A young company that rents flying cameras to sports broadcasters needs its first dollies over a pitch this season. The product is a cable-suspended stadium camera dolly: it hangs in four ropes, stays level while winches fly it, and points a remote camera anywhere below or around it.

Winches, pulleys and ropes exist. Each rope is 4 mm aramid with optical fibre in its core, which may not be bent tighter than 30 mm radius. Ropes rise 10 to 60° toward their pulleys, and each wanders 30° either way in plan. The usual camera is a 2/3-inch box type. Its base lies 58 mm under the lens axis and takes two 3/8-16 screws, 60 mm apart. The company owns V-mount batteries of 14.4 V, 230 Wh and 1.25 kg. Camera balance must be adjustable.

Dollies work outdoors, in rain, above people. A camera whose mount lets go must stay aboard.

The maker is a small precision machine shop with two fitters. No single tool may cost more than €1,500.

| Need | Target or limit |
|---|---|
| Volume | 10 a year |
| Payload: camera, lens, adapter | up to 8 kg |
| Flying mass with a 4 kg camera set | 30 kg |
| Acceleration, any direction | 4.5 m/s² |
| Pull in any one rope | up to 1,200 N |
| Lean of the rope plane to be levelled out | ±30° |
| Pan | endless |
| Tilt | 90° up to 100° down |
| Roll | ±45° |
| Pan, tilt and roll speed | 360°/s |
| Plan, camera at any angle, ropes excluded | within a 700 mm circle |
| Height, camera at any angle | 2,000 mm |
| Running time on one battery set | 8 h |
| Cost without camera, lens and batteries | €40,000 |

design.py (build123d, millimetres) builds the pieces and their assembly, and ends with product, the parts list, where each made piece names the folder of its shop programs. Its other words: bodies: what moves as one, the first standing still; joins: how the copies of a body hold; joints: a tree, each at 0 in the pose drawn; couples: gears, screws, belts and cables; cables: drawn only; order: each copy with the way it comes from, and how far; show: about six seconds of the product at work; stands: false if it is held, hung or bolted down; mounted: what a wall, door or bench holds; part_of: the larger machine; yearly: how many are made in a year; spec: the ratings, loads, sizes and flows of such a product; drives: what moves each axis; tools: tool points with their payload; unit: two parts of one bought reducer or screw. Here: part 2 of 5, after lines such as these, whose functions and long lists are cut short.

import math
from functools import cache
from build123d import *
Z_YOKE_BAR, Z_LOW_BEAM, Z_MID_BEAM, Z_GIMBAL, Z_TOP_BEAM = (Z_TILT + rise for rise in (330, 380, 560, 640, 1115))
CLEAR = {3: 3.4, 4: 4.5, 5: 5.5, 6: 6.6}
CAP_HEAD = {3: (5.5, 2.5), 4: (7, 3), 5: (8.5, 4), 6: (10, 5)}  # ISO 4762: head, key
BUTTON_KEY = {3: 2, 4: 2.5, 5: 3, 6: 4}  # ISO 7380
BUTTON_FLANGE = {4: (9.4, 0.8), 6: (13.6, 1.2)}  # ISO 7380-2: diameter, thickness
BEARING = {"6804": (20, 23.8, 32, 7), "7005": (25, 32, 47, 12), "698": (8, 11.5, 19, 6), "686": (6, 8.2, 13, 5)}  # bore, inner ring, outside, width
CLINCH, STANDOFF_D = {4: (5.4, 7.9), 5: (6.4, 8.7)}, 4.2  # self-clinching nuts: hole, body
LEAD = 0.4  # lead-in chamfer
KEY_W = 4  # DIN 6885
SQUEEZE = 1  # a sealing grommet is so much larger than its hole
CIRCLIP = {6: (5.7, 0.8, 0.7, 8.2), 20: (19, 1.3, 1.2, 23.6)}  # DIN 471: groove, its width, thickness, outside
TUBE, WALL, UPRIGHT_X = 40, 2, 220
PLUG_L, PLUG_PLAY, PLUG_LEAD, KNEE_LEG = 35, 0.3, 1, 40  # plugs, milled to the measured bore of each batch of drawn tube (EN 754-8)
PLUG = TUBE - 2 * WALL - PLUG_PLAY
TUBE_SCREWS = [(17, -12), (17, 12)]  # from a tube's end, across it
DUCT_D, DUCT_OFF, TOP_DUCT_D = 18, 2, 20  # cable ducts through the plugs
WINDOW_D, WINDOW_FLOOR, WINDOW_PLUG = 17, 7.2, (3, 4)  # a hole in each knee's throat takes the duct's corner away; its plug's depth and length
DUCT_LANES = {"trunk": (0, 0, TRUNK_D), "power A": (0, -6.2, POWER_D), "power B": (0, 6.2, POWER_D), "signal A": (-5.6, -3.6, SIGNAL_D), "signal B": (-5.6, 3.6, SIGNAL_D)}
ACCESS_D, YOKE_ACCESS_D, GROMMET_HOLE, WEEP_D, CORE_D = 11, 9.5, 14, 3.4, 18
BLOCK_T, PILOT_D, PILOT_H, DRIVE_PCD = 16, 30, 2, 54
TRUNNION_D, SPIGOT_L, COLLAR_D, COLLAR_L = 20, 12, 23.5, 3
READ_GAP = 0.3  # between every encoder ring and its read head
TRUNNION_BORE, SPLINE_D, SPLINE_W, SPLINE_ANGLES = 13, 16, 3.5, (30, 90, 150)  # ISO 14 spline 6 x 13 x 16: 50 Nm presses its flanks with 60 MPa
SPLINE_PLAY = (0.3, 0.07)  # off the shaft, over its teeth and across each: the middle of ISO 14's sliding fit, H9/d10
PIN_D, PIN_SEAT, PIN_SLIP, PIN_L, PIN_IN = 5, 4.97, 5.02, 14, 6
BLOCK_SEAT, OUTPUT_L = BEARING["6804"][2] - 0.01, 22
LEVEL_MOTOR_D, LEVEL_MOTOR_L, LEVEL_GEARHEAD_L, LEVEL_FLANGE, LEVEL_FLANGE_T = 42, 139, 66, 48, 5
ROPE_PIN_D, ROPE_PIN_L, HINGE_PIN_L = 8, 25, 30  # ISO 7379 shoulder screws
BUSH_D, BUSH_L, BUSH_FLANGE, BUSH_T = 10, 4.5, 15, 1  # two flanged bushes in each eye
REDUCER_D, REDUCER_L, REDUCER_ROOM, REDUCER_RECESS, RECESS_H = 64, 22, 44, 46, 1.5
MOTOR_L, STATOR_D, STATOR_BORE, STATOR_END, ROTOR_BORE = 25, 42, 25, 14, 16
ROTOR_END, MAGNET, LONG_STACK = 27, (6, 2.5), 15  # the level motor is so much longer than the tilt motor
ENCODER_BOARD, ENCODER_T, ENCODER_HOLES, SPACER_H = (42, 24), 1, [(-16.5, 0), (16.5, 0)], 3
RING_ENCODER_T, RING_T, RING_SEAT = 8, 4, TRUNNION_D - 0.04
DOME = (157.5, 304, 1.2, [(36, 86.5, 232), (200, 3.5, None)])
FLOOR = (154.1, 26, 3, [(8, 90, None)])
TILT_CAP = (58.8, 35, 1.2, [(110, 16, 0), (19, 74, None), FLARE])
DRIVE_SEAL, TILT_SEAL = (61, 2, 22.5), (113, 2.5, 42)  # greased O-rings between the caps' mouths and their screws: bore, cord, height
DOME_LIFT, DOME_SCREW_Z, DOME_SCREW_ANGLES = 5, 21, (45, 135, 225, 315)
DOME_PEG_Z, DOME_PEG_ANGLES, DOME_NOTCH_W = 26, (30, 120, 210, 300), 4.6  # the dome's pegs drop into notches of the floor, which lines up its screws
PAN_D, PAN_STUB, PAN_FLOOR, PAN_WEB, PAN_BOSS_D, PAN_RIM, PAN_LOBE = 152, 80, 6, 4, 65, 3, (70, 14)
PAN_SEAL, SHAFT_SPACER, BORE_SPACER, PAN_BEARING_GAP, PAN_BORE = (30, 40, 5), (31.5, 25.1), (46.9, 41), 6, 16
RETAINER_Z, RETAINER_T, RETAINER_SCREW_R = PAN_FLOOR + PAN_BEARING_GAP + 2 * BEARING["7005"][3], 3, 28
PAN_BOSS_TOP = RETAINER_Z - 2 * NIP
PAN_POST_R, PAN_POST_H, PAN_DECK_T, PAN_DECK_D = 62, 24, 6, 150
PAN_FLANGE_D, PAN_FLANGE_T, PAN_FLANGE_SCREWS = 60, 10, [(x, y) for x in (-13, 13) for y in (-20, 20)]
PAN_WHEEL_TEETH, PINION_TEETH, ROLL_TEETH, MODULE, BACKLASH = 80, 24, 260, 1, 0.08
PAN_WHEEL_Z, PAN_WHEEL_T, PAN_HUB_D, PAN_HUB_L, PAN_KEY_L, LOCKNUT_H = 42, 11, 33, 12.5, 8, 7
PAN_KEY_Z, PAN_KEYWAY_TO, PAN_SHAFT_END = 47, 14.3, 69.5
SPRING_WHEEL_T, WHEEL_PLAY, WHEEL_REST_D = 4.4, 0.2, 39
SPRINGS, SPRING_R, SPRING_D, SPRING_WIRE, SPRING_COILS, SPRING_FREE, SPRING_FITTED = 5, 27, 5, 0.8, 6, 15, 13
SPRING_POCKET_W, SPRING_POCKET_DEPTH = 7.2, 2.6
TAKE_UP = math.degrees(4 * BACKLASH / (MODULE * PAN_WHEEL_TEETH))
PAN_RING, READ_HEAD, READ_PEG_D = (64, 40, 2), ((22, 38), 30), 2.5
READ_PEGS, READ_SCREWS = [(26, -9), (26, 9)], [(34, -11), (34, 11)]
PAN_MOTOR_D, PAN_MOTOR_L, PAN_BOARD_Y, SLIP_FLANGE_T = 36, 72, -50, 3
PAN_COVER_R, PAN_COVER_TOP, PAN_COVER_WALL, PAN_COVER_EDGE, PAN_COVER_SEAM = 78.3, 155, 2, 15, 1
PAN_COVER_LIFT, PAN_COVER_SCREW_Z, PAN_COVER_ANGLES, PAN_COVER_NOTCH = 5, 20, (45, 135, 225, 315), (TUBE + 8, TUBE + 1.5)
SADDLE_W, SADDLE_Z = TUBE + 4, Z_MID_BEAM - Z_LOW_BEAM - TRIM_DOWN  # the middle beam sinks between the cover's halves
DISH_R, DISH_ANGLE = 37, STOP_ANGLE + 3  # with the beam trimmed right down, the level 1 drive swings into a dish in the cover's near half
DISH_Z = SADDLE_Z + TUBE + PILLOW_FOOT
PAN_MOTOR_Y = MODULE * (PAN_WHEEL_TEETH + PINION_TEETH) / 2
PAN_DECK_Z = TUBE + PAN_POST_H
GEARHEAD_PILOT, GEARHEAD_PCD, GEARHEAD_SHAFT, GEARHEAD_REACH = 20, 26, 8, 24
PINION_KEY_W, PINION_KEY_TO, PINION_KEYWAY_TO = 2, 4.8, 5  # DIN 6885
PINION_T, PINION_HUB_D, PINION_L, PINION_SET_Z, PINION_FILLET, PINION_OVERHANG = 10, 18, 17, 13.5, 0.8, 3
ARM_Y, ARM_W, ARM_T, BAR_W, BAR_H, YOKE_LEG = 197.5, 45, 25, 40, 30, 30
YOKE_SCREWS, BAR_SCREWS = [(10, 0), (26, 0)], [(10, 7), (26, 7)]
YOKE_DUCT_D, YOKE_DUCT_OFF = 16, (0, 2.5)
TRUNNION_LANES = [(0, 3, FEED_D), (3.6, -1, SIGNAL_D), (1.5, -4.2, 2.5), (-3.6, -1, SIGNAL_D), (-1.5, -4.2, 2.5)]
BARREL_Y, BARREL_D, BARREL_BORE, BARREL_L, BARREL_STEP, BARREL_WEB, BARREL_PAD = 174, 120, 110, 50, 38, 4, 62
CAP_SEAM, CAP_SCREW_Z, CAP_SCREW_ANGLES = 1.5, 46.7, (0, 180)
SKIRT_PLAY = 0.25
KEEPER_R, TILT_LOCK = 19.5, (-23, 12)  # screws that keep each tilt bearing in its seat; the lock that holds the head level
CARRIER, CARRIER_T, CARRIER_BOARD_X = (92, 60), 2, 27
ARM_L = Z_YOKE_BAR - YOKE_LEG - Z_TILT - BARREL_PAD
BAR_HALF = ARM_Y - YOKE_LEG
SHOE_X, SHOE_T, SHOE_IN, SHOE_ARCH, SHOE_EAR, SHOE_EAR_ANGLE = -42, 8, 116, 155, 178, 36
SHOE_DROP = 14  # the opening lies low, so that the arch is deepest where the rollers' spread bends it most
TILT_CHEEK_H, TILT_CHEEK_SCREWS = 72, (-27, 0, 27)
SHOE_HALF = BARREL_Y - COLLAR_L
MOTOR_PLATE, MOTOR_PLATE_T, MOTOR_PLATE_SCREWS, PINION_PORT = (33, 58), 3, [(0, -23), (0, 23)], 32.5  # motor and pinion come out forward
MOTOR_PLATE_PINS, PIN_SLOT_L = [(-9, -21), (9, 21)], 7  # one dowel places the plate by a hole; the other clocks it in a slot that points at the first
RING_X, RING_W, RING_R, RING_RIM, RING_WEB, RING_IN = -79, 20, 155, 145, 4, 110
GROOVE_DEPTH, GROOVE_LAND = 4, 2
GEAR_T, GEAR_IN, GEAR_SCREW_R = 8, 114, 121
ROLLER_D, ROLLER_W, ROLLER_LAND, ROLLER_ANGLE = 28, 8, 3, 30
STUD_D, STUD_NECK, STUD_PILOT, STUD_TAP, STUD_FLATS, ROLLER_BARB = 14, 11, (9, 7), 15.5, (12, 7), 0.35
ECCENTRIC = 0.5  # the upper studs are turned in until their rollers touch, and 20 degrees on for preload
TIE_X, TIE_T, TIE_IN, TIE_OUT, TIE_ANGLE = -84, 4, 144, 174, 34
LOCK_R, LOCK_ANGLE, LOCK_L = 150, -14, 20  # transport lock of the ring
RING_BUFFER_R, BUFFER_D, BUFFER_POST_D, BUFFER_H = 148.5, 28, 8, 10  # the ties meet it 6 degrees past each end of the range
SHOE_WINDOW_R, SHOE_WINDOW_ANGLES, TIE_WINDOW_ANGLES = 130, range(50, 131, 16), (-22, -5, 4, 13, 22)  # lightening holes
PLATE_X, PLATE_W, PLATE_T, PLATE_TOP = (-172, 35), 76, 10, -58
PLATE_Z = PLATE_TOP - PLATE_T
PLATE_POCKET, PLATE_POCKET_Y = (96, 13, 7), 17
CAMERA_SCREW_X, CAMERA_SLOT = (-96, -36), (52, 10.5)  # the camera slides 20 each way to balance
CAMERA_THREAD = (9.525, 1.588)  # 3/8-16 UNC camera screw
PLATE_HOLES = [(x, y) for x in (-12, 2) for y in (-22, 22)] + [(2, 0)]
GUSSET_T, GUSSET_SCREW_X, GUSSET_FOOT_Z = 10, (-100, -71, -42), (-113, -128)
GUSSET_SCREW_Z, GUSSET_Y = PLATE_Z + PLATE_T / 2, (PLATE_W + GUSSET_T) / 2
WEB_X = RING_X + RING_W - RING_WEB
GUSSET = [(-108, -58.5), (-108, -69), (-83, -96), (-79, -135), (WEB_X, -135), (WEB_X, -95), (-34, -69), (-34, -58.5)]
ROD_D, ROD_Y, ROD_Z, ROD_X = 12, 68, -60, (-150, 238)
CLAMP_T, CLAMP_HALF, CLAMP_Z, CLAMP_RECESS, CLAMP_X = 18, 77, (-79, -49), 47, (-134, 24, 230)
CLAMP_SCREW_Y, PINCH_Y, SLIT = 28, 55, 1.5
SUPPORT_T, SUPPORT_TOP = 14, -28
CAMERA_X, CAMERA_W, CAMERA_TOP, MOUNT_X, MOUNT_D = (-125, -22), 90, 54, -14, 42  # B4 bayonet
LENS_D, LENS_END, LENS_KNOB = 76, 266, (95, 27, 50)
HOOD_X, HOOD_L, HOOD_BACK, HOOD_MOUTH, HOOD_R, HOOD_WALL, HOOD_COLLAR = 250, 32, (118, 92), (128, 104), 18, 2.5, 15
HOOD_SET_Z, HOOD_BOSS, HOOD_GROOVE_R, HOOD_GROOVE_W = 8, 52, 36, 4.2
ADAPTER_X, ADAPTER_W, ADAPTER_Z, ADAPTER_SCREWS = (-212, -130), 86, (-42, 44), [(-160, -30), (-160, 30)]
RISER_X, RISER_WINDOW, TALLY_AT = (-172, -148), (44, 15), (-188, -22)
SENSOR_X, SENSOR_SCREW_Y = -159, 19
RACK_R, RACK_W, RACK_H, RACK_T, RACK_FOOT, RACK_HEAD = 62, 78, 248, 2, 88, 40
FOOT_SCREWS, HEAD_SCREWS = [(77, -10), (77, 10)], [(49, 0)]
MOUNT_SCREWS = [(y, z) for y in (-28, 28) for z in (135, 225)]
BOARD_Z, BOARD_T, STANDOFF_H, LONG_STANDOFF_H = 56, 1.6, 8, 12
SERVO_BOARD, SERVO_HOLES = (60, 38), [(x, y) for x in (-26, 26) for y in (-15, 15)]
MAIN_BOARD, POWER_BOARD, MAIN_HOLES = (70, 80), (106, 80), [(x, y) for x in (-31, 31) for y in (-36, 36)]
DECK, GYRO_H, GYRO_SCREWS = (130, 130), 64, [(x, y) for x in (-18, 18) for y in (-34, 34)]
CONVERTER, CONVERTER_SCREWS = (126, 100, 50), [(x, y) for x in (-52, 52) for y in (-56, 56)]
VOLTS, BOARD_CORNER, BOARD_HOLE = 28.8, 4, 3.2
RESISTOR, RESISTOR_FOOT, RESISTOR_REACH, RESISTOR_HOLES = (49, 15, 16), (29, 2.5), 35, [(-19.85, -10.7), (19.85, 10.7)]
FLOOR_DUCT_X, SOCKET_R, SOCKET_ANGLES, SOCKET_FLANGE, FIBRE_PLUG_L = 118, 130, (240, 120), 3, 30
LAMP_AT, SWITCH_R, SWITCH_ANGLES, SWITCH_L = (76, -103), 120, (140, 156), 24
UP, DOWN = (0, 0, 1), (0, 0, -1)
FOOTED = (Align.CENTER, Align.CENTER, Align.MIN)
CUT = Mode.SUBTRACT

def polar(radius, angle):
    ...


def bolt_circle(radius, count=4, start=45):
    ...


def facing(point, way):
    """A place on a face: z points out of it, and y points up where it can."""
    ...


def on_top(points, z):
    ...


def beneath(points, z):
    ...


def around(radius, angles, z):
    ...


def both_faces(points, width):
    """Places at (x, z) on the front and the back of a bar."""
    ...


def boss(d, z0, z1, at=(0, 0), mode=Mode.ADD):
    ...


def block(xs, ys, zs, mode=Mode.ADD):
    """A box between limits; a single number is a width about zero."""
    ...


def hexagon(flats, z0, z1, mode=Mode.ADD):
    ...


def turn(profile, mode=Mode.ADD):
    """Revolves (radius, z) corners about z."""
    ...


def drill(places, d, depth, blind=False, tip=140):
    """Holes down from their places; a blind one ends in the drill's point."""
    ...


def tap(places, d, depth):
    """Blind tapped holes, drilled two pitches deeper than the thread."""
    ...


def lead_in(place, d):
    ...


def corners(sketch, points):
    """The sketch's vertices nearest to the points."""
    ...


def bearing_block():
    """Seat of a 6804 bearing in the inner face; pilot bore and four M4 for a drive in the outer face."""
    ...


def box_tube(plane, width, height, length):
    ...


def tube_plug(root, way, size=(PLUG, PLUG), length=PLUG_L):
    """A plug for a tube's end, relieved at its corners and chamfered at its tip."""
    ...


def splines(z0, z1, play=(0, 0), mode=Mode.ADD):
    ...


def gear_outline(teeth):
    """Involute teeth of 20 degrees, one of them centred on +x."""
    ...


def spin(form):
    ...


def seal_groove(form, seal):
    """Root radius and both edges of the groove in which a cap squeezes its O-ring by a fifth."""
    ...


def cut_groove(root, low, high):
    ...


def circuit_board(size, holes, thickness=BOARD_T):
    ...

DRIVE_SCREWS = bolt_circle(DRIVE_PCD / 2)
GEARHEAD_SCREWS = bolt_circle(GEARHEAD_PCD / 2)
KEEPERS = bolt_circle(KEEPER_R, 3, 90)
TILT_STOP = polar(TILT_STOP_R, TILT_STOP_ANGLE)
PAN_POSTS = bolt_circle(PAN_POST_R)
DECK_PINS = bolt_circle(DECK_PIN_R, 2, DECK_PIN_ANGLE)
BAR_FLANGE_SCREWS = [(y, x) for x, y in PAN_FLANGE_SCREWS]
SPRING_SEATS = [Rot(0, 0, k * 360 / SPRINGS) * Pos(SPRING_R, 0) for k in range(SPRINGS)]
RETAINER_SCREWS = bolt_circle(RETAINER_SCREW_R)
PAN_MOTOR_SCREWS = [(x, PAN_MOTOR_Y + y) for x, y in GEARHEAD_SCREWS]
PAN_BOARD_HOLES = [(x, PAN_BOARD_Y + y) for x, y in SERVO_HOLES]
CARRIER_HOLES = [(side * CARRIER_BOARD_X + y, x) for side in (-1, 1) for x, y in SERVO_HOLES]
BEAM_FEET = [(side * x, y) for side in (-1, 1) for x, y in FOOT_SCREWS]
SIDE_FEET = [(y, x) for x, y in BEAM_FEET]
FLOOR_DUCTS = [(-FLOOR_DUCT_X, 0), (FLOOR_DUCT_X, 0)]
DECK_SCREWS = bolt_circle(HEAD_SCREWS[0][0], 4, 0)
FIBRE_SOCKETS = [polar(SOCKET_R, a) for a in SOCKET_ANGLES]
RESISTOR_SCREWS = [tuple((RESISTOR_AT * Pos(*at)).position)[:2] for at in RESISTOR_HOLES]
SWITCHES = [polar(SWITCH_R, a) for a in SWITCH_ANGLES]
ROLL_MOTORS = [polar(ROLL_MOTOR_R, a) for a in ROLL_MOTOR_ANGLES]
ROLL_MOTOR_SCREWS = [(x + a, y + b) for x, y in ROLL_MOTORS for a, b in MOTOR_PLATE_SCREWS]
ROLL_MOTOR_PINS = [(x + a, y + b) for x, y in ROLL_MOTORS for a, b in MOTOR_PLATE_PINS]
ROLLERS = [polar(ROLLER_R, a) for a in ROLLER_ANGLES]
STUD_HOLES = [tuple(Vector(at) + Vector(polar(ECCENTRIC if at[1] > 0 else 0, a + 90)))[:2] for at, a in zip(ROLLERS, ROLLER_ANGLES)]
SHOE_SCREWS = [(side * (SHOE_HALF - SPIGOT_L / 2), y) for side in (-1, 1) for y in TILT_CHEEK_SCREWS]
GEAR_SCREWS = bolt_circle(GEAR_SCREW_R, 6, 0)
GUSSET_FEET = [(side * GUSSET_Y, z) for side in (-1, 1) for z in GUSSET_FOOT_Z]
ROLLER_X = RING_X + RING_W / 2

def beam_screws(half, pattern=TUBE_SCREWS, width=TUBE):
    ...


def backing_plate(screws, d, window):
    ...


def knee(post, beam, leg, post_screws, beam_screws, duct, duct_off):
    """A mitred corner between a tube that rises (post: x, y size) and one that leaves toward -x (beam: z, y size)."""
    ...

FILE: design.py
# ================================================================ pan unit
@cache
def make_pan_base():
    seat = BEARING["7005"][2]
    with BuildPart() as part:
        with BuildSketch() as outline:
            Circle(PAN_D / 2)
            Rectangle(2 * PAN_STUB, TUBE)
            fillet([v for v in outline.vertices() if abs(v.X) < PAN_STUB - 1], 7.5)
        extrude(amount=TUBE)
        for end in (-1, 1):
            tube_plug((end * PAN_STUB, 0, TUBE / 2), (end, 0, 0))
        with BuildSketch(Plane.XY.offset(PAN_WEB)) as well:
            Circle(PAN_D / 2 - PAN_RIM)
            with Locations(*bolt_circle(PAN_LOBE[0])):
                Circle(PAN_LOBE[1], mode=CUT)
            fillet([v for v in well.vertices() if abs(v.Y) > 1 and abs(math.hypot(v.X, v.Y) - PAN_D / 2 + PAN_RIM) < 0.01], 7.5)
            Circle(PAN_BOSS_D / 2, mode=CUT)
        extrude(amount=TUBE, mode=CUT)
        boss(PAN_SEAL[1], 0, TUBE, mode=CUT)
        boss(seat, PAN_FLOOR, TUBE, mode=CUT)
        boss(PAN_BOSS_D + 1, PAN_BOSS_TOP, TUBE, mode=CUT)
        lead_in(Pos(0, 0, PAN_BOSS_TOP), seat)
        drill(on_top(DECK_PINS, TUBE), PIN_SEAT, TUBE)
        tap(on_top(PAN_POSTS, TUBE), 4, 9.5)
        tap(on_top(RETAINER_SCREWS, PAN_BOSS_TOP), 3, 6)
        tap(both_faces([(end * (PAN_STUB + a), TUBE / 2 + b) for end in (-1, 1) for a, b in TUBE_SCREWS], PLUG), 5, 9.2)
        drill(around(PAN_STUB + PLUG_L, (0, 180), TUBE / 2), CORE_D, PLUG_L + 15)
        drill(beneath([(0, PAN_BOARD_Y)], 0), WEEP_D, PAN_WEB)
        tap(around(PAN_D / 2, PAN_COVER_ANGLES, PAN_COVER_SCREW_Z), 4, 7.2)
    return part.part


@cache
def make_pan_shaft():
    foot = Z_YOKE_BAR + BAR_H / 2 - (Z_LOW_BEAM - TUBE / 2)
    flange, seal, seat, bore = PAN_FLANGE_D / 2, PAN_SEAL[0] / 2, BEARING["7005"][0] / 2, PAN_BORE / 2
    with BuildPart() as part:
        turn([(bore + 1, foot), (flange - LEAD, foot), (flange, foot + LEAD), (flange, foot + PAN_FLANGE_T), (seal, foot + PAN_FLANGE_T),
              (seal, PAN_FLOOR - LEAD), (seal - LEAD, PAN_FLOOR), (seat, PAN_FLOOR),
              (seat, PAN_SHAFT_END - 1), (seat - 1, PAN_SHAFT_END), (bore + LEAD, PAN_SHAFT_END), (bore, PAN_SHAFT_END - LEAD), (bore, foot + 1)])
        with BuildSketch(Plane.YZ.offset(seat - 2.5)):
            with Locations((0, PAN_KEY_Z)):
                SlotOverall(PAN_KEY_L, KEY_W, rotation=90)
        extrude(amount=KEY_W, mode=CUT)
        drill(beneath(PAN_FLANGE_SCREWS, foot), 5, PAN_FLANGE_T)
    return part.part


def spacer_ring(outside, bore, height):
    boss(outside, 0, height)
    boss(bore, 0, height, mode=CUT)


@cache
def make_bearing_spacer():
    with BuildPart() as part:
        spacer_ring(*BORE_SPACER, PAN_BEARING_GAP)
    return part.part


@cache
def make_inner_spacer():
    with BuildPart() as part:
        spacer_ring(*SHAFT_SPACER, PAN_BEARING_GAP)
    return part.part


@cache
def make_wheel_spacer():
    with BuildPart() as part:
        boss(WHEEL_REST_D, 2, PAN_WHEEL_Z - RETAINER_Z)
        spacer_ring(*SHAFT_SPACER, PAN_WHEEL_Z - RETAINER_Z)
    return part.part


@cache
def make_bearing_retainer():
    with BuildPart() as part:
        spacer_ring(PAN_BOSS_D, 41, RETAINER_T)
        drill(on_top(RETAINER_SCREWS, RETAINER_T), CLEAR[3], RETAINER_T)
    return part.part


def spring_pockets(z, shift=0, turned=0):
    with BuildSketch(Plane.XY.offset(z)) as pockets:
        with Locations(*[Rot(0, 0, turned) * seat * Pos(0, shift) for seat in SPRING_SEATS]):
            RectangleRounded(SPRING_POCKET_W, SPRING_FREE, 1.1)
    extrude(pockets.sketch, SPRING_POCKET_DEPTH, mode=CUT)


@cache
def make_pan_wheel():
    bore, rim = BEARING["7005"][0], SPRING_WHEEL_T + WHEEL_PLAY
    with BuildPart() as part:
        extrude(Pos(0, 0, rim) * gear_outline(PAN_WHEEL_TEETH), PAN_WHEEL_T - rim, UP)
        boss(PAN_HUB_D - 0.05, 0, rim)
        boss(PAN_RING[1] - 0.04, PAN_WHEEL_T, PAN_HUB_L)
        boss(bore, 0, PAN_HUB_L, mode=CUT)
        chamfer([edge for end in (0, -1) for edge in part.faces().sort_by(Axis.Z)[end].edges()], LEAD)
        block((0, PAN_KEYWAY_TO), KEY_W, (0, PAN_HUB_L), CUT)
        spring_pockets(rim)
    return part.part


@cache
def make_spring_wheel():
    with BuildPart() as part:
        extrude(gear_outline(PAN_WHEEL_TEETH), SPRING_WHEEL_T, UP)
        boss(PAN_HUB_D, 0, SPRING_WHEEL_T, mode=CUT)
        lead_in(Pos(0, 0, SPRING_WHEEL_T), PAN_HUB_D)
        spring_pockets(SPRING_WHEEL_T - SPRING_POCKET_DEPTH, SPRING_FITTED - SPRING_FREE, -TAKE_UP)
    return part.part


@cache
def make_wheel_spring():
    with BuildPart() as part:
        spacer_ring(SPRING_D, SPRING_D - 2 * SPRING_WIRE, SPRING_FITTED)
    return part.part


@cache
def make_pinion():
    with BuildPart() as part:
        extrude(gear_outline(PINION_TEETH), PINION_T, UP)
        boss(PINION_HUB_D, PINION_T, PINION_L)
        fillet(part.edges().filter_by(lambda edge: edge.is_closed).sort_by(Axis.Z)[0], PINION_FILLET)
        boss(GEARHEAD_SHAFT, 0, PINION_L, mode=CUT)
        block((0, PINION_KEYWAY_TO), PINION_KEY_W, (0, PINION_L), CUT)
        drill(around(PINION_HUB_D / 2, [0], PINION_SET_Z), 3, PINION_HUB_D / 2)
    return part.part


@cache
def make_pan_deck():
    with BuildPart() as part:
        with BuildSketch():
            Circle(PAN_DECK_D / 2)
            Circle(20.5, mode=CUT)
            with Locations((-PAN_MOTOR_Y, 0), (PAN_MOTOR_Y, 0)):
                SlotOverall(52, 22, rotation=90, mode=CUT)
            with Locations((0, PAN_MOTOR_Y)):
                Circle(GEARHEAD_PILOT / 2, mode=CUT)
        extrude(amount=PAN_DECK_T)
        for points, d in ((PAN_POSTS, CLEAR[4]), (PAN_MOTOR_SCREWS + READ_SCREWS, CLEAR[3]), (DRIVE_SCREWS, 4), (PAN_BOARD_HOLES, STANDOFF_D),
                          (DECK_PINS, PIN_D), (READ_PEGS, READ_PEG_D)):
            drill(on_top(points, PAN_DECK_T), d, PAN_DECK_T)
    return part.part


def pan_cover_screws():
    return around(PAN_COVER_R, PAN_COVER_ANGLES[:2], PAN_COVER_SCREW_Z)


def pan_cover_body(inset, dished):
    with BuildPart() as body:
        boss(2 * (PAN_COVER_R - inset), PAN_COVER_LIFT, PAN_COVER_TOP - inset)
        fillet(body.edges().sort_by(Axis.Z)[-1], PAN_COVER_EDGE - inset)
        block(3 * PAN_COVER_R, SADDLE_W + 2 * inset, (SADDLE_Z - inset, PAN_COVER_TOP), CUT)
        if dished:
            with Locations(facing((0, 0, DISH_Z), (0, *polar(1, -DISH_ANGLE)))):
                Cylinder(DISH_R + inset, PAN_D, align=FOOTED, mode=CUT)
    return body.part


def pan_cover_half(dished):
    add(pan_cover_body(0, dished))
    add(pan_cover_body(PAN_COVER_WALL, dished), mode=CUT)
    with BuildSketch(Plane.YZ) as notch:
        RectangleRounded(PAN_COVER_NOTCH[0], 2 * PAN_COVER_NOTCH[1], 4)
    extrude(notch.sketch, PAN_D, both=True, mode=CUT)
    block(2 * PAN_D, (-PAN_D, PAN_COVER_SEAM / 2), (0, PAN_COVER_TOP), CUT)
    drill(pan_cover_screws(), CLEAR[4], 2 * PAN_COVER_WALL)


@cache
def make_pan_cover():
    """The half over the motor."""
    with BuildPart() as part:
        pan_cover_half(dished=False)
    return part.part


@cache
def make_dished_pan_cover():
    """The half over the servo board."""
    with BuildPart() as part:
        pan_cover_half(dished=True)
    return part.part


# ================================================================ yoke
@cache
def make_yoke_bar():
    with BuildPart() as part:
        box_tube(Plane.YZ.offset(-BAR_HALF), BAR_W, BAR_H, 2 * BAR_HALF)
        drill(beam_screws(BAR_HALF, BAR_SCREWS, BAR_W), CLEAR[5], WALL)
        drill(on_top(BAR_FLANGE_SCREWS, BAR_H / 2), CLEAR[5], WALL)
        drill(on_top([(0, 0)], BAR_H / 2), TOP_DUCT_D, WALL)
        drill(beneath(BAR_FLANGE_SCREWS, -BAR_H / 2), YOKE_ACCESS_D, WALL)
    return part.part


@cache
def make_bar_backing():
    with BuildPart() as part:
        backing_plate(BAR_FLANGE_SCREWS, 5, (32, TOP_DUCT_D))
    return part.part


@cache
def make_yoke_knee():
    with BuildPart() as part:
        knee((ARM_T, ARM_W), (BAR_H, BAR_W), YOKE_LEG, YOKE_SCREWS, BAR_SCREWS, YOKE_DUCT_D, YOKE_DUCT_OFF)
    return part.part


@cache
def make_yoke_arm():
    with BuildPart() as part:
        box_tube(Plane.YZ.offset(-ARM_L / 2), ARM_W, ARM_T, ARM_L)
        drill(beam_screws(ARM_L / 2, YOKE_SCREWS, ARM_W), CLEAR[5], WALL)
    return part.part


@cache
def make_tilt_housing():
    arm_z, less = ARM_Y - BARREL_Y, 2 * WALL + PLUG_PLAY
    skirt = TILT_CAP[0] - SKIRT_PLAY
    with BuildPart() as part:
        with BuildSketch(Plane.XY.offset(arm_z - ARM_T / 2)) as pad:
            Circle(BARREL_D / 2)
            Rectangle(ARM_W, BARREL_PAD, align=(Align.CENTER, Align.MIN))
            fillet(corners(pad, [(x, BARREL_D / 3) for x in (-ARM_W / 2, ARM_W / 2)]), 7.5)
        extrude(amount=ARM_T)
        boss(BARREL_D, 0, BARREL_STEP - CAP_SEAM)
        boss(2 * skirt, 0, BARREL_L)
        tube_plug((0, BARREL_PAD, arm_z), (0, 1, 0), (ARM_W - less, ARM_T - less))
        with BuildSketch(Plane.XY.offset(BARREL_WEB)) as well:
            Circle(BARREL_BORE / 2)
            with Locations(*[polar(BARREL_BORE / 2 + 1, a) for a in CAP_SCREW_ANGLES]):
                Circle(7, mode=CUT)
            fillet([v for v in well.vertices() if abs(v.Y) > 1], 7.5)
        extrude(amount=BARREL_L, mode=CUT)
        cut_groove(*seal_groove(TILT_CAP, TILT_SEAL))
        boss(REDUCER_D + 2, 0, BLOCK_T)
        bearing_block()
        tap([facing((side * (ARM_W - less) / 2, BARREL_PAD + a, arm_z), (side, 0, 0)) for side in (-1, 1) for a, _ in YOKE_SCREWS], 5, 9.2)
        drill([facing((0, BARREL_PAD + PLUG_L, arm_z), (0, 1, 0))], YOKE_DUCT_D, PLUG_L + 10)
        tap(around(skirt, CAP_SCREW_ANGLES, CAP_SCREW_Z), 3, 5.5)
        drill(beneath([TILT_STOP], 0), CLEAR[6], BARREL_WEB)
        tap(beneath(KEEPERS, 0), 4, 9.5)
        drill(beneath([TILT_LOCK], 0), CLEAR[4], 5, blind=True)
        drill(around(BARREL_D / 2, [270], 2 * BARREL_WEB), WEEP_D, (BARREL_D - BARREL_BORE) / 2 + 1)
    return part.part


def tilt_cap_screws():
    return around(TILT_CAP[0] + TILT_CAP[2], CAP_SCREW_ANGLES, BARREL_STEP + TILT_CAP[1] - CAP_SCREW_Z)


@cache
def make_tilt_cap():
    with BuildPart() as part:
        spin(TILT_CAP)
        drill(tilt_cap_screws(), CLEAR[3], 3)
    return part.part


@cache
def make_board_carrier():
    with BuildPart() as part:
        with BuildSketch():
            RectangleRounded(*CARRIER, BOARD_CORNER)
            Circle(14, mode=CUT)
        extrude(amount=CARRIER_T)
        drill(on_top(DRIVE_SCREWS, CARRIER_T), CLEAR[4], CARRIER_T)
        drill(on_top(CARRIER_HOLES, CARRIER_T), STANDOFF_D, CARRIER_T)
    return part.part


# ================================================================ tilt frame and roll ring, z along the lens
def sector(inner, outer, half_angle):
    """A piece of a ring about +x, with round corners."""
    with BuildSketch() as sketch:
        with BuildLine():
            for radius in (inner, outer):
                CenterArc((0, 0), radius, -half_angle, 2 * half_angle)
            for angle in (-half_angle, half_angle):
                Line(polar(inner, angle), polar(outer, angle))
        make_face()
        fillet(sketch.vertices(), 6)
    return sketch.sketch


@cache
def make_horseshoe():
    ear, arch = sector(SHOE_IN / 2, SHOE_EAR, SHOE_EAR_ANGLE), sector(SHOE_IN / 2, SHOE_ARCH, 80)
    with BuildPart() as part:
        with BuildSketch() as outline:
            add(ear)
            add(ear, rotation=180)
            add(arch, rotation=90)
            fillet(corners(outline, [polar(SHOE_ARCH, a) for a in (SHOE_EAR_ANGLE, 180 - SHOE_EAR_ANGLE)]), 12)
            Rectangle(2 * SHOE_HALF, 4 * SHOE_EAR, mode=Mode.INTERSECT)
            with Locations((0, -SHOE_DROP)):
                Circle(SHOE_IN, mode=CUT)
            fillet(corners(outline, [polar(SHOE_IN, a) for a in (-SHOE_EAR_ANGLE, 180 + SHOE_EAR_ANGLE)]), 6)
            with Locations(*ROLL_MOTORS):
                Circle(PINION_PORT / 2, mode=CUT)
            with Locations(*[polar(SHOE_WINDOW_R, a) for a in SHOE_WINDOW_ANGLES]):
                Circle(11, mode=CUT)
        extrude(amount=SHOE_T, dir=UP)
        for points, d in ((ROLL_MOTOR_SCREWS, 4), (ROLL_MOTOR_PINS, PIN_SEAT), (SHOE_SCREWS, CLEAR[5]), (STUD_HOLES, STUD_PILOT[0])):
            drill(on_top(points, SHOE_T), d, SHOE_T)
    return part.part


@cache
def make_motor_plate():
    hole, slot = MOTOR_PLATE_PINS
    with BuildPart() as part:
        with BuildSketch():
            RectangleRounded(*MOTOR_PLATE, 10)
            Circle(GEARHEAD_PILOT / 2, mode=CUT)
            with Locations(slot):
                SlotOverall(PIN_SLOT_L, PIN_SLIP, rotation=math.degrees(math.atan2(slot[1] - hole[1], slot[0] - hole[0])), mode=CUT)
        extrude(amount=MOTOR_PLATE_T)
        drill(on_top(GEARHEAD_SCREWS, MOTOR_PLATE_T), CLEAR[3], MOTOR_PLATE_T)
        drill(on_top(MOTOR_PLATE_SCREWS, MOTOR_PLATE_T), CLEAR[4], MOTOR_PLATE_T)
        drill(on_top([hole], MOTOR_PLATE_T), PIN_SLIP, MOTOR_PLATE_T)
    return part.part


@cache
def make_tilt_cheek():
    back, half, nose = SHOE_X + SHOE_T, TILT_CHEEK_H / 2, PIN_IN + PIN_L
    with BuildPart() as part:
        with BuildSketch(Plane.XZ) as side:
            Polygon((back, -half), (back + 12, -half), (-10, -nose), (nose, -nose), (nose, nose), (-10, nose), (back + 12, half), (back, half), align=None)
            fillet(side.vertices().group_by(Axis.X)[-1], 14)
            fillet(corners(side, [(-10, -nose), (-10, nose)]), 8)
            Circle(TRUNNION_D / 2, mode=CUT)
        extrude(amount=SPIGOT_L / 2, both=True)
        for mouth in both_faces([(0, 0)], SPIGOT_L):
            lead_in(mouth, TRUNNION_D)
        boss(PIN_SEAT, -nose, nose, mode=CUT)
        drill(both_faces([TILT_LOCK], SPIGOT_L)[:1], 4, SPIGOT_L)
        tap([facing((back, 0, z), (-1, 0, 0)) for z in TILT_CHEEK_SCREWS], 5, 9.5)
    return part.part


@cache
def make_roll_ring():
    middle, land, web = RING_W / 2, GROOVE_LAND / 2, RING_W - RING_WEB
    mouth, pilot = land + GROOVE_DEPTH, GEAR_IN - 0.08
    with BuildPart() as part:
        turn([(RING_RIM, 0), (RING_R - LEAD, 0), (RING_R, LEAD), (RING_R, middle - mouth), (RING_R - GROOVE_DEPTH, middle - land),
              (RING_R - GROOVE_DEPTH, middle + land), (RING_R, middle + mouth), (RING_R, RING_W - LEAD), (RING_R - LEAD, RING_W), (pilot, RING_W),
              (pilot, RING_W + PILOT_H - LEAD), (pilot - LEAD, RING_W + PILOT_H), (RING_IN, RING_W + PILOT_H), (RING_IN, web), (RING_RIM, web)])
        drill(on_top(GEAR_SCREWS + GUSSET_FEET, RING_W), CLEAR[4], RING_WEB)
        tap(beneath([(0, RING_BUFFER_R)], 0), 4, 7.2)
        drill(beneath([polar(LOCK_R, LOCK_ANGLE)], 0), CLEAR[4], 4, blind=True)
    return part.part


@cache
def make_roll_gear():
    with BuildPart() as part:
        with BuildSketch():
            add(gear_outline(ROLL_TEETH))
            Circle(GEAR_IN, mode=CUT)
            with Locations(*GEAR_SCREWS):
                Circle(4 / 2, mode=CUT)
            with Locations(*GUSSET_FEET[::2]):
                Circle(CLEAR[4] / 2, mode=CUT)
        extrude(amount=GEAR_T, dir=UP, clean=False)
    return part.part


ROLLER_SEAT, ROLLER_SEAT_W = BEARING["698"][2] - 0.1, BEARING["698"][3]


def roller_profile():
    """Before the seat is recessed: a shoulder behind the bearing, and in front the lip that it snaps past."""
    crest, half, lip = ROLLER_D / 2, ROLLER_W / 2, BEARING["698"][2] / 2 - ROLLER_BARB
    edge = crest - (ROLLER_W - ROLLER_LAND) / 2
    return [(lip - 1, -half), (edge, -half), (crest, -ROLLER_LAND / 2), (crest, ROLLER_LAND / 2), (edge, half), (lip + LEAD, half),
            (lip, half - 0.7), (lip, -ROLLER_SEAT_W / 2), (lip - 1, -ROLLER_SEAT_W / 2)]


@cache
def make_roller():
    with BuildPart() as part:
        turn(roller_profile())
        boss(ROLLER_SEAT, -ROLLER_SEAT_W / 2, ROLLER_SEAT_W / 2, mode=CUT)
    return part.part


STUD_L = SHOE_X - ROLLER_X


def stud_profile(pilot_d):
    bore, _, _, width = BEARING["698"]
    back, seat, end = TIE_X + TIE_T - ROLLER_X + 0.5, (bore + 0.006) / 2, STUD_L + STUD_PILOT[1]
    return [(0, back), (seat - LEAD, back), (seat, back + LEAD), (seat, width / 2), (STUD_NECK / 2, width / 2), (STUD_NECK / 2, width), (STUD_D / 2, width),
            (STUD_D / 2, STUD_L), (pilot_d / 2, STUD_L), (pilot_d / 2, end - LEAD), (pilot_d / 2 - LEAD, end), (0, end)]


@cache
def make_roller_stud():
    profile = stud_profile(STUD_PILOT[0] - 0.02)
    with BuildPart() as part:
        turn(profile)
        tap(on_top([(0, 0)], profile[-1][1]), 6, STUD_TAP)
        tap(beneath([(0, 0)], profile[0][1]), 4, 7)
    return part.part


@cache
def make_eccentric_stud():
    profile, end = stud_profile(STUD_PILOT[0]), STUD_L + STUD_PILOT[1]
    with BuildPart() as part:
        turn([*profile[:-4], (0, STUD_L)])
        boss(STUD_PILOT[0] - 0.02, STUD_L, end, (0, ECCENTRIC))
        chamfer(part.edges().sort_by(Axis.Z)[-1], LEAD)
        for side in (-1, 1):
            block(STUD_D, (side * STUD_FLATS[0] / 2, side * STUD_D), (STUD_L - STUD_FLATS[1], STUD_L), CUT)
        tap(on_top([(0, ECCENTRIC)], end), 6, STUD_TAP)
        tap(beneath([(0, 0)], profile[0][1]), 4, 7)
    return part.part

@cache
def make_roller_sleeve():
    with BuildPart() as part:
        spacer_ring(STUD_NECK, 8.2, ROLLER_X - BEARING["698"][3] / 2 - TIE_X - TIE_T)
    return part.part


@cache
def make_roller_tie():
    with BuildPart() as part:
        extrude(sector(TIE_IN, TIE_OUT, TIE_ANGLE), TIE_T, UP)
        drill(on_top(ROLLERS[2:], TIE_T), CLEAR[4], TIE_T)
        drill(on_top([polar(LOCK_R, LOCK_ANGLE)], TIE_T), 4, TIE_T)
        drill(on_top([polar((TIE_IN + TIE_OUT) / 2, a) for a in TIE_WINDOW_ANGLES], TIE_T), 14, TIE_T)
    return part.part


# ================================================================ cradle, x along the lens
@cache
def make_gusset():
    with BuildPart() as part:
        with BuildSketch(Plane.XZ) as side:
            Polygon(*GUSSET, align=None)
            fillet(corners(side, [GUSSET[2], GUSSET[5]]), 8)
        extrude(amount=GUSSET_T / 2, both=True)
        drill([facing((x, GUSSET_T / 2, GUSSET_SCREW_Z), (0, 1, 0)) for x in GUSSET_SCREW_X], CLEAR[4], GUSSET_T)
        tap([facing((WEB_X, 0, z), (1, 0, 0)) for z in GUSSET_FOOT_Z], 4, 9.5)
    return part.part


CLAMP_SCREWS = [(x, y) for x in CLAMP_X for y in (-CLAMP_SCREW_Y, CLAMP_SCREW_Y)]
SENSOR_SCREWS = [(SENSOR_X, -SENSOR_SCREW_Y), (SENSOR_X, SENSOR_SCREW_Y)]


@cache
def make_camera_plate():
    with BuildPart() as part:
        with BuildSketch():
            with Locations((sum(PLATE_X) / 2, 0)):
                RectangleRounded(PLATE_X[1] - PLATE_X[0], PLATE_W, 3)
            with Locations(*[(x, 0) for x in CAMERA_SCREW_X]):
                SlotOverall(*CAMERA_SLOT, mode=CUT)
        extrude(amount=PLATE_T)
        with BuildSketch(Plane.XY.offset(PLATE_T)):
            with Locations(*[(sum(CAMERA_X) / 2, side * PLATE_POCKET_Y) for side in (-1, 1)]):
                SlotOverall(*PLATE_POCKET[:2])
        extrude(amount=-PLATE_POCKET[2], mode=CUT)
        for points, d in ((PLATE_HOLES, CLEAR[6]), (CLAMP_SCREWS[:4], 4), (ADAPTER_SCREWS, CLEAR[4]), (SENSOR_SCREWS, 3)):
            drill(on_top(points, PLATE_T), d, PLATE_T)
        tap(both_faces([(x, PLATE_T / 2) for x in GUSSET_SCREW_X], PLATE_W), 4, 11.5)
    return part.part


@cache
def make_rod_clamp():
    low, high = CLAMP_Z
    pinch = [(0, -PINCH_Y), (0, PINCH_Y)]
    with BuildPart() as part:
        with BuildSketch(Plane.YZ):
            with Locations((0, (low + high) / 2)):
                RectangleRounded(2 * CLAMP_HALF, high - low, 8)
            with Locations((0, PLATE_Z)):
                RectangleRounded(2 * CLAMP_RECESS, 40, 7.5, align=(Align.CENTER, Align.MIN), mode=CUT)
            with Locations((-ROD_Y, ROD_Z), (ROD_Y, ROD_Z)):
                Circle(ROD_D / 2, mode=CUT)
            with Locations((0, ROD_Z)):
                Rectangle(2 * ROD_Y, SLIT, mode=CUT)
        extrude(amount=CLAMP_T / 2, both=True)
        drill(beneath([(0, -CLAMP_SCREW_Y), (0, CLAMP_SCREW_Y)], low), CLEAR[4], PLATE_Z - low)
        drill(beneath(pinch, low), CLEAR[4], ROD_Z - low)
        drill(on_top(pinch, high), 4, high - ROD_Z)
    return part.part


@cache
def make_rod():
    with BuildPart() as part:
        spacer_ring(ROD_D, ROD_D - 2 * WALL, ROD_X[1] - ROD_X[0])
    return part.part


@cache
def make_lens_support():
    with BuildPart() as part:
        with BuildSketch(Plane.YZ) as outline:
            with Locations((0, PLATE_Z)):
                Rectangle(PLATE_W, SUPPORT_TOP - PLATE_Z, align=(Align.CENTER, Align.MIN))
            fillet(outline.vertices().group_by(Axis.Y)[-1], 6)
            Circle(LENS_D / 2, mode=CUT)
        extrude(amount=SUPPORT_T / 2, both=True)
        tap(beneath([(0, -CLAMP_SCREW_Y), (0, CLAMP_SCREW_Y)], PLATE_Z), 4, 11.5)
    return part.part


@cache
def make_adapter_riser():
    with BuildPart() as part:
        with BuildSketch():
            with Locations((sum(RISER_X) / 2, 0)):
                RectangleRounded(RISER_X[1] - RISER_X[0], PLATE_W, 3)
                SlotOverall(*RISER_WINDOW, rotation=90, mode=CUT)
            with Locations(*ADAPTER_SCREWS):
                Circle(CLEAR[4] / 2, mode=CUT)
        extrude(amount=ADAPTER_Z[0] - PLATE_TOP)
    return part.part


@cache
def make_lens_hood():
    with BuildPart() as part:
        for wall, mode in ((0, Mode.ADD), (HOOD_WALL, CUT)):
            for z, (width, height) in ((wall, HOOD_BACK), (HOOD_L, HOOD_MOUTH)):
                with BuildSketch(Plane.XY.offset(z)):
                    RectangleRounded(width - 2 * wall, height - 2 * wall, HOOD_R - wall)
            loft(mode=mode)
        boss(LENS_D + 7, 0, HOOD_COLLAR)
        block(14, (-HOOD_BOSS, 0), (0, HOOD_COLLAR))
        boss(LENS_D + 0.3, 0, HOOD_L, mode=CUT)
        drill(around(HOOD_BOSS, [270], HOOD_SET_Z), 5, 7)
        drill(around(HOOD_BOSS, [270], HOOD_SET_Z), CLEAR[4], HOOD_BOSS)
    return part.part


# ================================================================ dome
def dome_screws():
    return around(DOME[0] + DOME[2], DOME_SCREW_ANGLES, DOME_LIFT + DOME[1] - DOME_SCREW_Z)


def dome_pegs():
    return around(DOME[0] + DOME[2], [180 - a for a in DOME_PEG_ANGLES], DOME_LIFT + DOME[1] - DOME_PEG_Z)


@cache
def make_dome():
    """A rain hood: its skirt sheds water past the floor's rim, and the gap between them vents the batteries."""
    with BuildPart() as part:
        spin(DOME)
        drill(dome_screws(), CLEAR[4], 3)
        drill(dome_pegs(), STANDOFF_D, 3)
    return part.part


@cache
def make_dome_floor():
    radius, _, sheet, _ = FLOOR
    with BuildPart() as part:
        spin(FLOOR)
        for points, d in ((BEAM_FEET + SIDE_FEET, CLEAR[5]), (GYRO_SCREWS, CLEAR[4]), (FLOOR_DUCTS, TOP_DUCT_D), (FIBRE_SOCKETS + SWITCHES, 12.2),
                          ([LAMP_AT], 5.1), (RESISTOR_SCREWS, 3)):
            drill(on_top(points, 0), d, sheet)
        drill(around(radius + sheet, DOME_SCREW_ANGLES, DOME_SCREW_Z - sheet), CLINCH[4][0], sheet + 1)
        with Locations(*around(radius + sheet / 2, DOME_PEG_ANGLES, DOME_PEG_Z - sheet - STANDOFF_D / 2)):
            Box(DOME_NOTCH_W, 10, 2 * sheet, align=(Align.CENTER, Align.MIN, Align.CENTER), mode=CUT)
    return part.part


def on_wall(points, x=RACK_R - RACK_T):
    """Places at (y, z) on the inner face of a rack wall."""
    return [facing((x, y, z), (-1, 0, 0)) for y, z in points]


def off_wall(points, height):
    """Places at (y, z) that face outward, so far from the inner face of a rack wall."""
    return [facing((RACK_R - RACK_T + height, y, z), (1, 0, 0)) for y, z in points]


def board_posts(holes):
    return [(y, BOARD_Z + z) for y, z in holes]


@cache
def make_rack_wall():
    t, inner = RACK_T, RACK_R - RACK_T
    with BuildPart() as part:
        with BuildSketch(Plane.XZ) as side:
            Polygon((inner, 0), (RACK_FOOT, 0), (RACK_FOOT, t), (RACK_R, t), (RACK_R, RACK_H), (RACK_HEAD, RACK_H), (RACK_HEAD, RACK_H - t), (inner, RACK_H - t), align=None)
            fillet(corners(side, [(RACK_R, t), (inner, RACK_H - t)]), t)
            fillet(corners(side, [(inner, 0), (RACK_R, RACK_H)]), 2 * t)
        extrude(amount=RACK_W / 2, both=True)
        drill(on_top(FOOT_SCREWS, t), CLINCH[5][0], t)
        drill(on_top(HEAD_SCREWS, RACK_H), CLINCH[4][0], t)
        drill(on_wall(MOUNT_SCREWS), CLEAR[4], t)
        drill(on_wall(board_posts(SERVO_HOLES + MAIN_HOLES)), STANDOFF_D, t)
    return part.part


@cache
def make_rack_deck():
    with BuildPart() as part:
        with BuildSketch():
            RectangleRounded(*DECK, 10)
            RectangleRounded(70, 70, 12, mode=CUT)
        extrude(amount=RACK_T)
        drill(on_top(DECK_SCREWS, RACK_T), CLEAR[4], RACK_T)
        drill(on_top(CONVERTER_SCREWS, RACK_T), CLINCH[4][0], RACK_T)
    return part.part


@cache
def make_servo_board():
    with BuildPart() as part:
        circuit_board(SERVO_BOARD, SERVO_HOLES)
    return part.part


@cache
def make_encoder_board():
    with BuildPart() as part:
        circuit_board(ENCODER_BOARD, ENCODER_HOLES, ENCODER_T)
    return part.part


@cache
def make_power_board():
    with BuildPart() as part:
        circuit_board(POWER_BOARD, MAIN_HOLES)
    return part.part


@cache
def make_stabiliser_board():
    with BuildPart() as part:
        circuit_board(MAIN_BOARD, MAIN_HOLES)
    return part.part


# ================================================================ standard parts
@cache
def make_cap_screw(d, length):
    head, key = CAP_HEAD[d]
    with BuildPart() as part:
        turn([(0, -length), (0.38 * d, -length), (d / 2, 0.12 * d - length), (d / 2, 0), (head / 2, 0), (head / 2, 0.9 * d), (0.45 * head, d), (0, d)])
        hexagon(key, 0.45 * d, d, CUT)
    return part.part


@cache
def make_button_screw(d, length):
    with BuildPart() as part:
        with BuildSketch(Plane.XZ):
            with BuildLine():
                Polyline((0.38 * d, 0.55 * d), (0, 0.55 * d), (0, -length), (0.38 * d, -length), (d / 2, 0.12 * d - length), (d / 2, 0), (0.95 * d, 0), (0.95 * d, 0.08 * d))
                ThreePointArc((0.95 * d, 0.08 * d), (0.7 * d, 0.37 * d), (0.38 * d, 0.55 * d))
            make_face()
        revolve(axis=Axis.Z)
        hexagon(BUTTON_KEY[d], 0.22 * d, d, CUT)
    return part.part


@cache
def make_set_screw(d, length):
    with BuildPart() as part:
        turn([(0, -length), (0.38 * d, -length), (d / 2, 0.12 * d - length), (d / 2, 0), (0, 0)])
        hexagon(d / 2, -d / 2, 0, CUT)
    return part.part


@cache
def make_flanged_screw(d, length):
    screw, (flange, thickness) = make_button_screw(d, length), BUTTON_FLANGE[d]
    with BuildPart() as part:
        add(screw)
        boss(flange, 0, thickness)
    return part.part


@cache
def make_rope_pin(length):
    with BuildPart() as part:
        boss(13, 0, 5.5)
        boss(ROPE_PIN_D - 0.04, -length, 0)
        boss(6, -length - 11, 0)
        hexagon(4, 2.5, 5.5, CUT)
    return part.part


@cache
def make_bush():
    with BuildPart() as part:
        boss(BUSH_FLANGE, 0, BUSH_T)
        boss(BUSH_D + 0.04, -BUSH_L, 0)
        chamfer(part.edges().sort_by(Axis.Z)[0], LEAD)
        boss(ROPE_PIN_D, -BUSH_L, BUSH_T, mode=CUT)
    return part.part


@cache
def make_circlip(d):
    groove, _, thickness, outside = CIRCLIP[d]
    with BuildPart() as part:
        spacer_ring(outside, groove, thickness)
        block((0, outside), d / 8, (0, thickness), CUT)
    return part.part


@cache
def make_camera_screw():
    with BuildPart() as part:
        boss(17, 0, 4)
        boss(CAMERA_THREAD[0], -19, 0)
        hexagon(5.56, 1, 4, CUT)
    return part.part


@cache
def make_lock_screw():
    with BuildPart() as part:
        turn([(0, -LOCK_L), (2, -LOCK_L), (2, 0), (5, 0), (5, 8), (7, 10), (7, 18), (6, 19), (0, 19)])
    return part.part


@cache
def make_lock_nut():
    with BuildPart() as part:
        hexagon(10, 0, 5.2)
        turn([(0, 5.2), (4.7, 5.2), (4, 7), (0, 7)])
        boss(6, 0, 7, mode=CUT)
    return part.part


@cache
def make_plain_ring(outside, bore, height):
    """Washers, spacers and standoffs."""
    with BuildPart() as part:
        spacer_ring(outside, bore, height)
    return part.part


@cache
def make_inner_ring(number):
    bore, shoulder, _, width = BEARING[number]
    with BuildPart() as part:
        spacer_ring(shoulder, bore, width)
    return part.part


@cache
def make_outer_ring(number):
    _, shoulder, outside, width = BEARING[number]
    with BuildPart() as part:
        boss(outside, 0, width)
        chamfer(part.edges().filter_by(GeomType.CIRCLE), 0.3)
        boss(shoulder + 0.1, 0, width, mode=CUT)
    return part.part


@cache
def make_dowel(length):
    with BuildPart() as part:
        boss(PIN_D, 0, length)
        chamfer(part.edges().filter_by(GeomType.CIRCLE), 0.5)
    return part.part


@cache
def make_key():
    with BuildPart() as part:
        with BuildSketch():
            SlotOverall(PAN_KEY_L, KEY_W, rotation=90)
        extrude(amount=KEY_W)
    return part.part


@cache
def make_shaft_nut():
    with BuildPart() as part:
        turn([(12.5, 0), (16, 0), (19, 1.5), (19, LOCKNUT_H), (12.5, LOCKNUT_H)])
        with PolarLocations(19, 4):
            Box(4, 5, LOCKNUT_H, align=FOOTED, mode=CUT)
    return part.part


@cache
def make_shaft_seal():
    bore, outside, width = PAN_SEAL
    with BuildPart() as part:
        spacer_ring(outside, bore, width)
        turn([(bore / 2 + 1.5, 1.5), (outside / 2 - 1.5, 1.5), (outside / 2 - 1.5, width), (bore / 2 + 1.5, width)], CUT)
    return part.part


@cache
def make_deck_post():
    with BuildPart() as part:
        hexagon(8, 0, PAN_POST_H)
        boss(4, -8, 0)
        boss(4, PAN_POST_H - 10, PAN_POST_H, mode=CUT)
    return part.part


@cache
def make_clinch_nut(d):
    with BuildPart() as part:
        boss(CLINCH[d][1], 0, 2)
        boss(CLINCH[d][0], -0.9, 0)
        boss(d, -0.9, 2, mode=CUT)
    return part.part


@cache
def make_insert():
    with BuildPart() as part:
        boss(5, -6, 0)
        boss(4, -6, 0, mode=CUT)
    return part.part


@cache
def make_barrel_plug():
    with BuildPart() as part:
        boss(10, 0, 1.5)
        boss(7, -BARREL_WEB, 0)
    return part.part


@cache
def make_grommet(hole, wall):
    with BuildPart() as part:
        boss(hole + 4, 0, 1.5)
        boss(hole, -wall, 0)
        boss(hole + 1, -wall - 1.2, -wall)
        boss(hole - 3, -wall - 2, 2, mode=CUT)
    return part.part


@cache
def make_duct_seal():
    wall = FLOOR[2] + WALL
    rim = make_grommet(TOP_DUCT_D, wall)
    with BuildPart() as part:
        add(rim)
        boss(TOP_DUCT_D + SQUEEZE, -wall, 0)
        for x, y, d in DUCT_LANES.values():
            boss(d, -wall, 0, (x, y), CUT)
    return part.part


@cache
def make_trunnion_seal():
    with BuildPart() as part:
        boss(TRUNNION_D, 0, 1.5)
        boss(TRUNNION_BORE + SQUEEZE, -3, 0)
        for x, y, d in TRUNNION_LANES:
            boss(d, -3, 1.5, (x, y), CUT)
    return part.part


@cache
def make_knee_plug():
    depth, length = WINDOW_PLUG
    with BuildPart() as part:
        boss(WINDOW_D + SQUEEZE, -depth - length, -depth)
    return part.part


@cache
def make_cover_seal():
    with BuildPart() as part:
        for inset, mode in ((0, Mode.ADD), (PAN_COVER_WALL, CUT)):
            block(2 * (PAN_COVER_R - inset), (-PAN_COVER_SEAM, PAN_COVER_SEAM / 2), (PAN_COVER_NOTCH[1], SADDLE_Z - inset), mode)
    return part.part


@cache
def make_slab(length, width, height):
    with BuildPart() as part:
        block(length, width, (0, height))
    return part.part


@cache
def make_duct_bush():
    length = PLUG_L + BARREL_PAD - BARREL_BORE / 2 + 1
    with BuildPart() as part:
        boss(YOKE_DUCT_D + 4, 0, 1.5)
        boss(YOKE_DUCT_D + 0.3, -6, 0)
        boss(YOKE_DUCT_D - 0.2, -length, 0)
        boss(YOKE_DUCT_D - 2, -length, 1.5, mode=CUT)
    return part.part


@cache
def make_o_ring(seal):
    bore, cord, _ = seal
    with BuildPart() as part:
        Torus((bore + cord) / 2, cord / 2)
    return part.part


@cache
def make_thin_nut():
    with BuildPart() as part:
        hexagon(7, 0, 2)
        boss(4, 0, 2, mode=CUT)
    return part.part


@cache
def make_fibre_socket():
    with BuildPart() as part:
        boss(12, -12, SOCKET_FLANGE + 8)
        hexagon(15, 0, SOCKET_FLANGE)
    return part.part


@cache
def make_fibre_plug():
    with BuildPart() as part:
        turn([(6, 0), (7.5, 0), (7.5, 12), (5.5, 12), (5.5, 20), (3, FIBRE_PLUG_L), (0, FIBRE_PLUG_L), (0, 9), (6, 9)])
    return part.part


@cache
def make_brake_resistor():
    length, width, height = RESISTOR
    with BuildPart() as part:
        block(length, width, (0, height))
        chamfer(part.edges().filter_by(Axis.X).group_by(Axis.Z)[-1], 3)
        block(length, RESISTOR_FOOT[0], (0, RESISTOR_FOOT[1]))
        block(2 * RESISTOR_REACH, 1, (height / 2 - 2, height / 2 + 2))
        drill(on_top(RESISTOR_HOLES, RESISTOR_FOOT[1]), BOARD_HOLE, RESISTOR_FOOT[1])
    return part.part


@cache
def make_panel_nut():
    with BuildPart() as part:
        hexagon(18, 0, 6)
        boss(12, 0, 6, mode=CUT)
    return part.part


@cache
def make_push_switch():
    with BuildPart() as part:
        turn([(0, -20), (5, -20), (5, -13), (6, -13), (6, 0), (8.7, 0), (8, 3), (5, 3), (5, 6), (0, 6)])
        block(6, 0.6, (-SWITCH_L, -20))
    return part.part


@cache
def make_lamp():
    with BuildPart() as part:
        boss(5, 0, 8.6)
        fillet(part.edges().sort_by(Axis.Z)[-1], 2.4)
        boss(5.8, 0, 1)
        block(3, 0.5, (-4, 0))
    return part.part


@cache
def make_magnet():
    with BuildPart() as part:
        boss(MAGNET[0], 0, MAGNET[1])
    return part.part


# ================================================================ bought drives and sensors, z outward from the mounting face
def splined_output():
    core = (TRUNNION_BORE - 0.03) / 2
    turn([(0, -OUTPUT_L), (core - LEAD, -OUTPUT_L), (core, LEAD - OUTPUT_L), (core, 0), (0, 0)])
    splines(1 - OUTPUT_L, -PILOT_H, SPLINE_PLAY)


@cache
def make_reducer_case():
    with BuildPart() as part:
        boss(REDUCER_D, 0, REDUCER_L)
        boss(PILOT_D - 0.02, -PILOT_H, 0)
        boss(REDUCER_ROOM, 4, REDUCER_L, mode=CUT)
        boss(REDUCER_RECESS, REDUCER_L - RECESS_H - 0.2, REDUCER_L, mode=CUT)
        boss(18.1, -PILOT_H, 4, mode=CUT)
        drill(on_top(DRIVE_SCREWS, REDUCER_L), CLEAR[4], REDUCER_L)
    return part.part


@cache
def make_flexspline():
    with BuildPart() as part:
        splined_output()
        boss(18, -PILOT_H, 5)
        boss(REDUCER_ROOM - 0.2, 4.1, 20)
        boss(REDUCER_ROOM - 2, 7, 20, mode=CUT)
        boss(13, 2, 7, mode=CUT)
    return part.part


@cache
def make_wave_generator():
    with BuildPart() as part:
        boss(REDUCER_ROOM - 2.1, 13, 20)
        boss(8, 7, 13)
        boss(12.95, 2.1, 7)  # the input bearing, which is the rotor's second one
        boss(6, 13, 20, mode=CUT)
    return part.part


@cache
def make_stator(longer):
    with BuildPart() as part:
        boss(STATOR_D, 1, STATOR_END + longer)
        boss(STATOR_BORE, 1, STATOR_END + longer, mode=CUT)
        with PolarLocations(STATOR_BORE / 2 + 2, 12):
            Box(7, 1.5, STATOR_END + longer, align=FOOTED, mode=CUT)
    return part.part


@cache
def make_rotor(longer):
    with BuildPart() as part:
        boss(STATOR_BORE - 1, 2.5, 12.5 + longer)
        boss(ROTOR_BORE, 2.5, 12.5 + longer, mode=CUT)
    return part.part


def motor_can(d, length, gearhead, shaft):
    """Gearhead, motor and encoder in line, parted by two seams."""
    r = d / 2
    seams = [p for z in (gearhead, length - 16) for p in ((r, z), (r - 0.6, z), (r - 0.6, z + 1), (r, z + 1))]
    turn([(0, 0), (r, 0), *seams, (r, length - 1), (r - 1, length), (0, length)])
    boss(shaft + 0.06, -PILOT_H, 14, mode=CUT)
    boss(shaft + 10.1, 9.95, 14.05, mode=CUT)


@cache
def make_level_gearmotor():
    with BuildPart() as part:
        with BuildSketch():
            RectangleRounded(LEVEL_FLANGE, LEVEL_FLANGE, 4)
        extrude(amount=LEVEL_FLANGE_T)
        boss(PILOT_D - 0.02, -PILOT_H, 0)
        motor_can(LEVEL_MOTOR_D, LEVEL_MOTOR_L, LEVEL_GEARHEAD_L, 18)
        drill(on_top(DRIVE_SCREWS, LEVEL_FLANGE_T), CLEAR[4], LEVEL_FLANGE_T)
    return part.part


@cache
def make_level_output():
    with BuildPart() as part:
        splined_output()
        boss(18, -PILOT_H, 14)
        boss(28, 10, 14)  # planet carrier
    return part.part


@cache
def make_gearmotor(d, length):
    with BuildPart() as part:
        boss(GEARHEAD_PILOT - 0.02, -PILOT_H, 0)
        motor_can(d, length, 30, GEARHEAD_SHAFT)
        drill(beneath(GEARHEAD_SCREWS, 0), 3, 8)
    return part.part


@cache
def make_gearmotor_shaft():
    with BuildPart() as part:
        boss(GEARHEAD_SHAFT - 0.01, -GEARHEAD_REACH, 14)
        boss(GEARHEAD_SHAFT + 10, 10, 14)  # planet carrier
        block((0, PINION_KEY_TO), PINION_KEY_W - 0.02, (1 - GEARHEAD_REACH, -10))
    return part.part


@cache
def make_encoder_head():
    with BuildPart() as part:
        boss(REDUCER_D, 0, RING_ENCODER_T)
        boss(PILOT_D - 0.02, -PILOT_H, 0)
        boss(14, -PILOT_H, RING_ENCODER_T, mode=CUT)
        drill(on_top(DRIVE_SCREWS, RING_ENCODER_T), CLEAR[4], RING_ENCODER_T)
    return part.part


@cache
def make_read_head():
    height = PAN_DECK_Z - PAN_WHEEL_Z - PAN_WHEEL_T - PAN_RING[2] - READ_GAP
    with BuildPart() as part:
        block(*READ_HEAD, (-height, 0))
        for at in READ_PEGS:
            boss(READ_PEG_D - 0.02, 0, 3, at)
        drill(on_top(READ_SCREWS, 0), 3, 7.5)
    return part.part
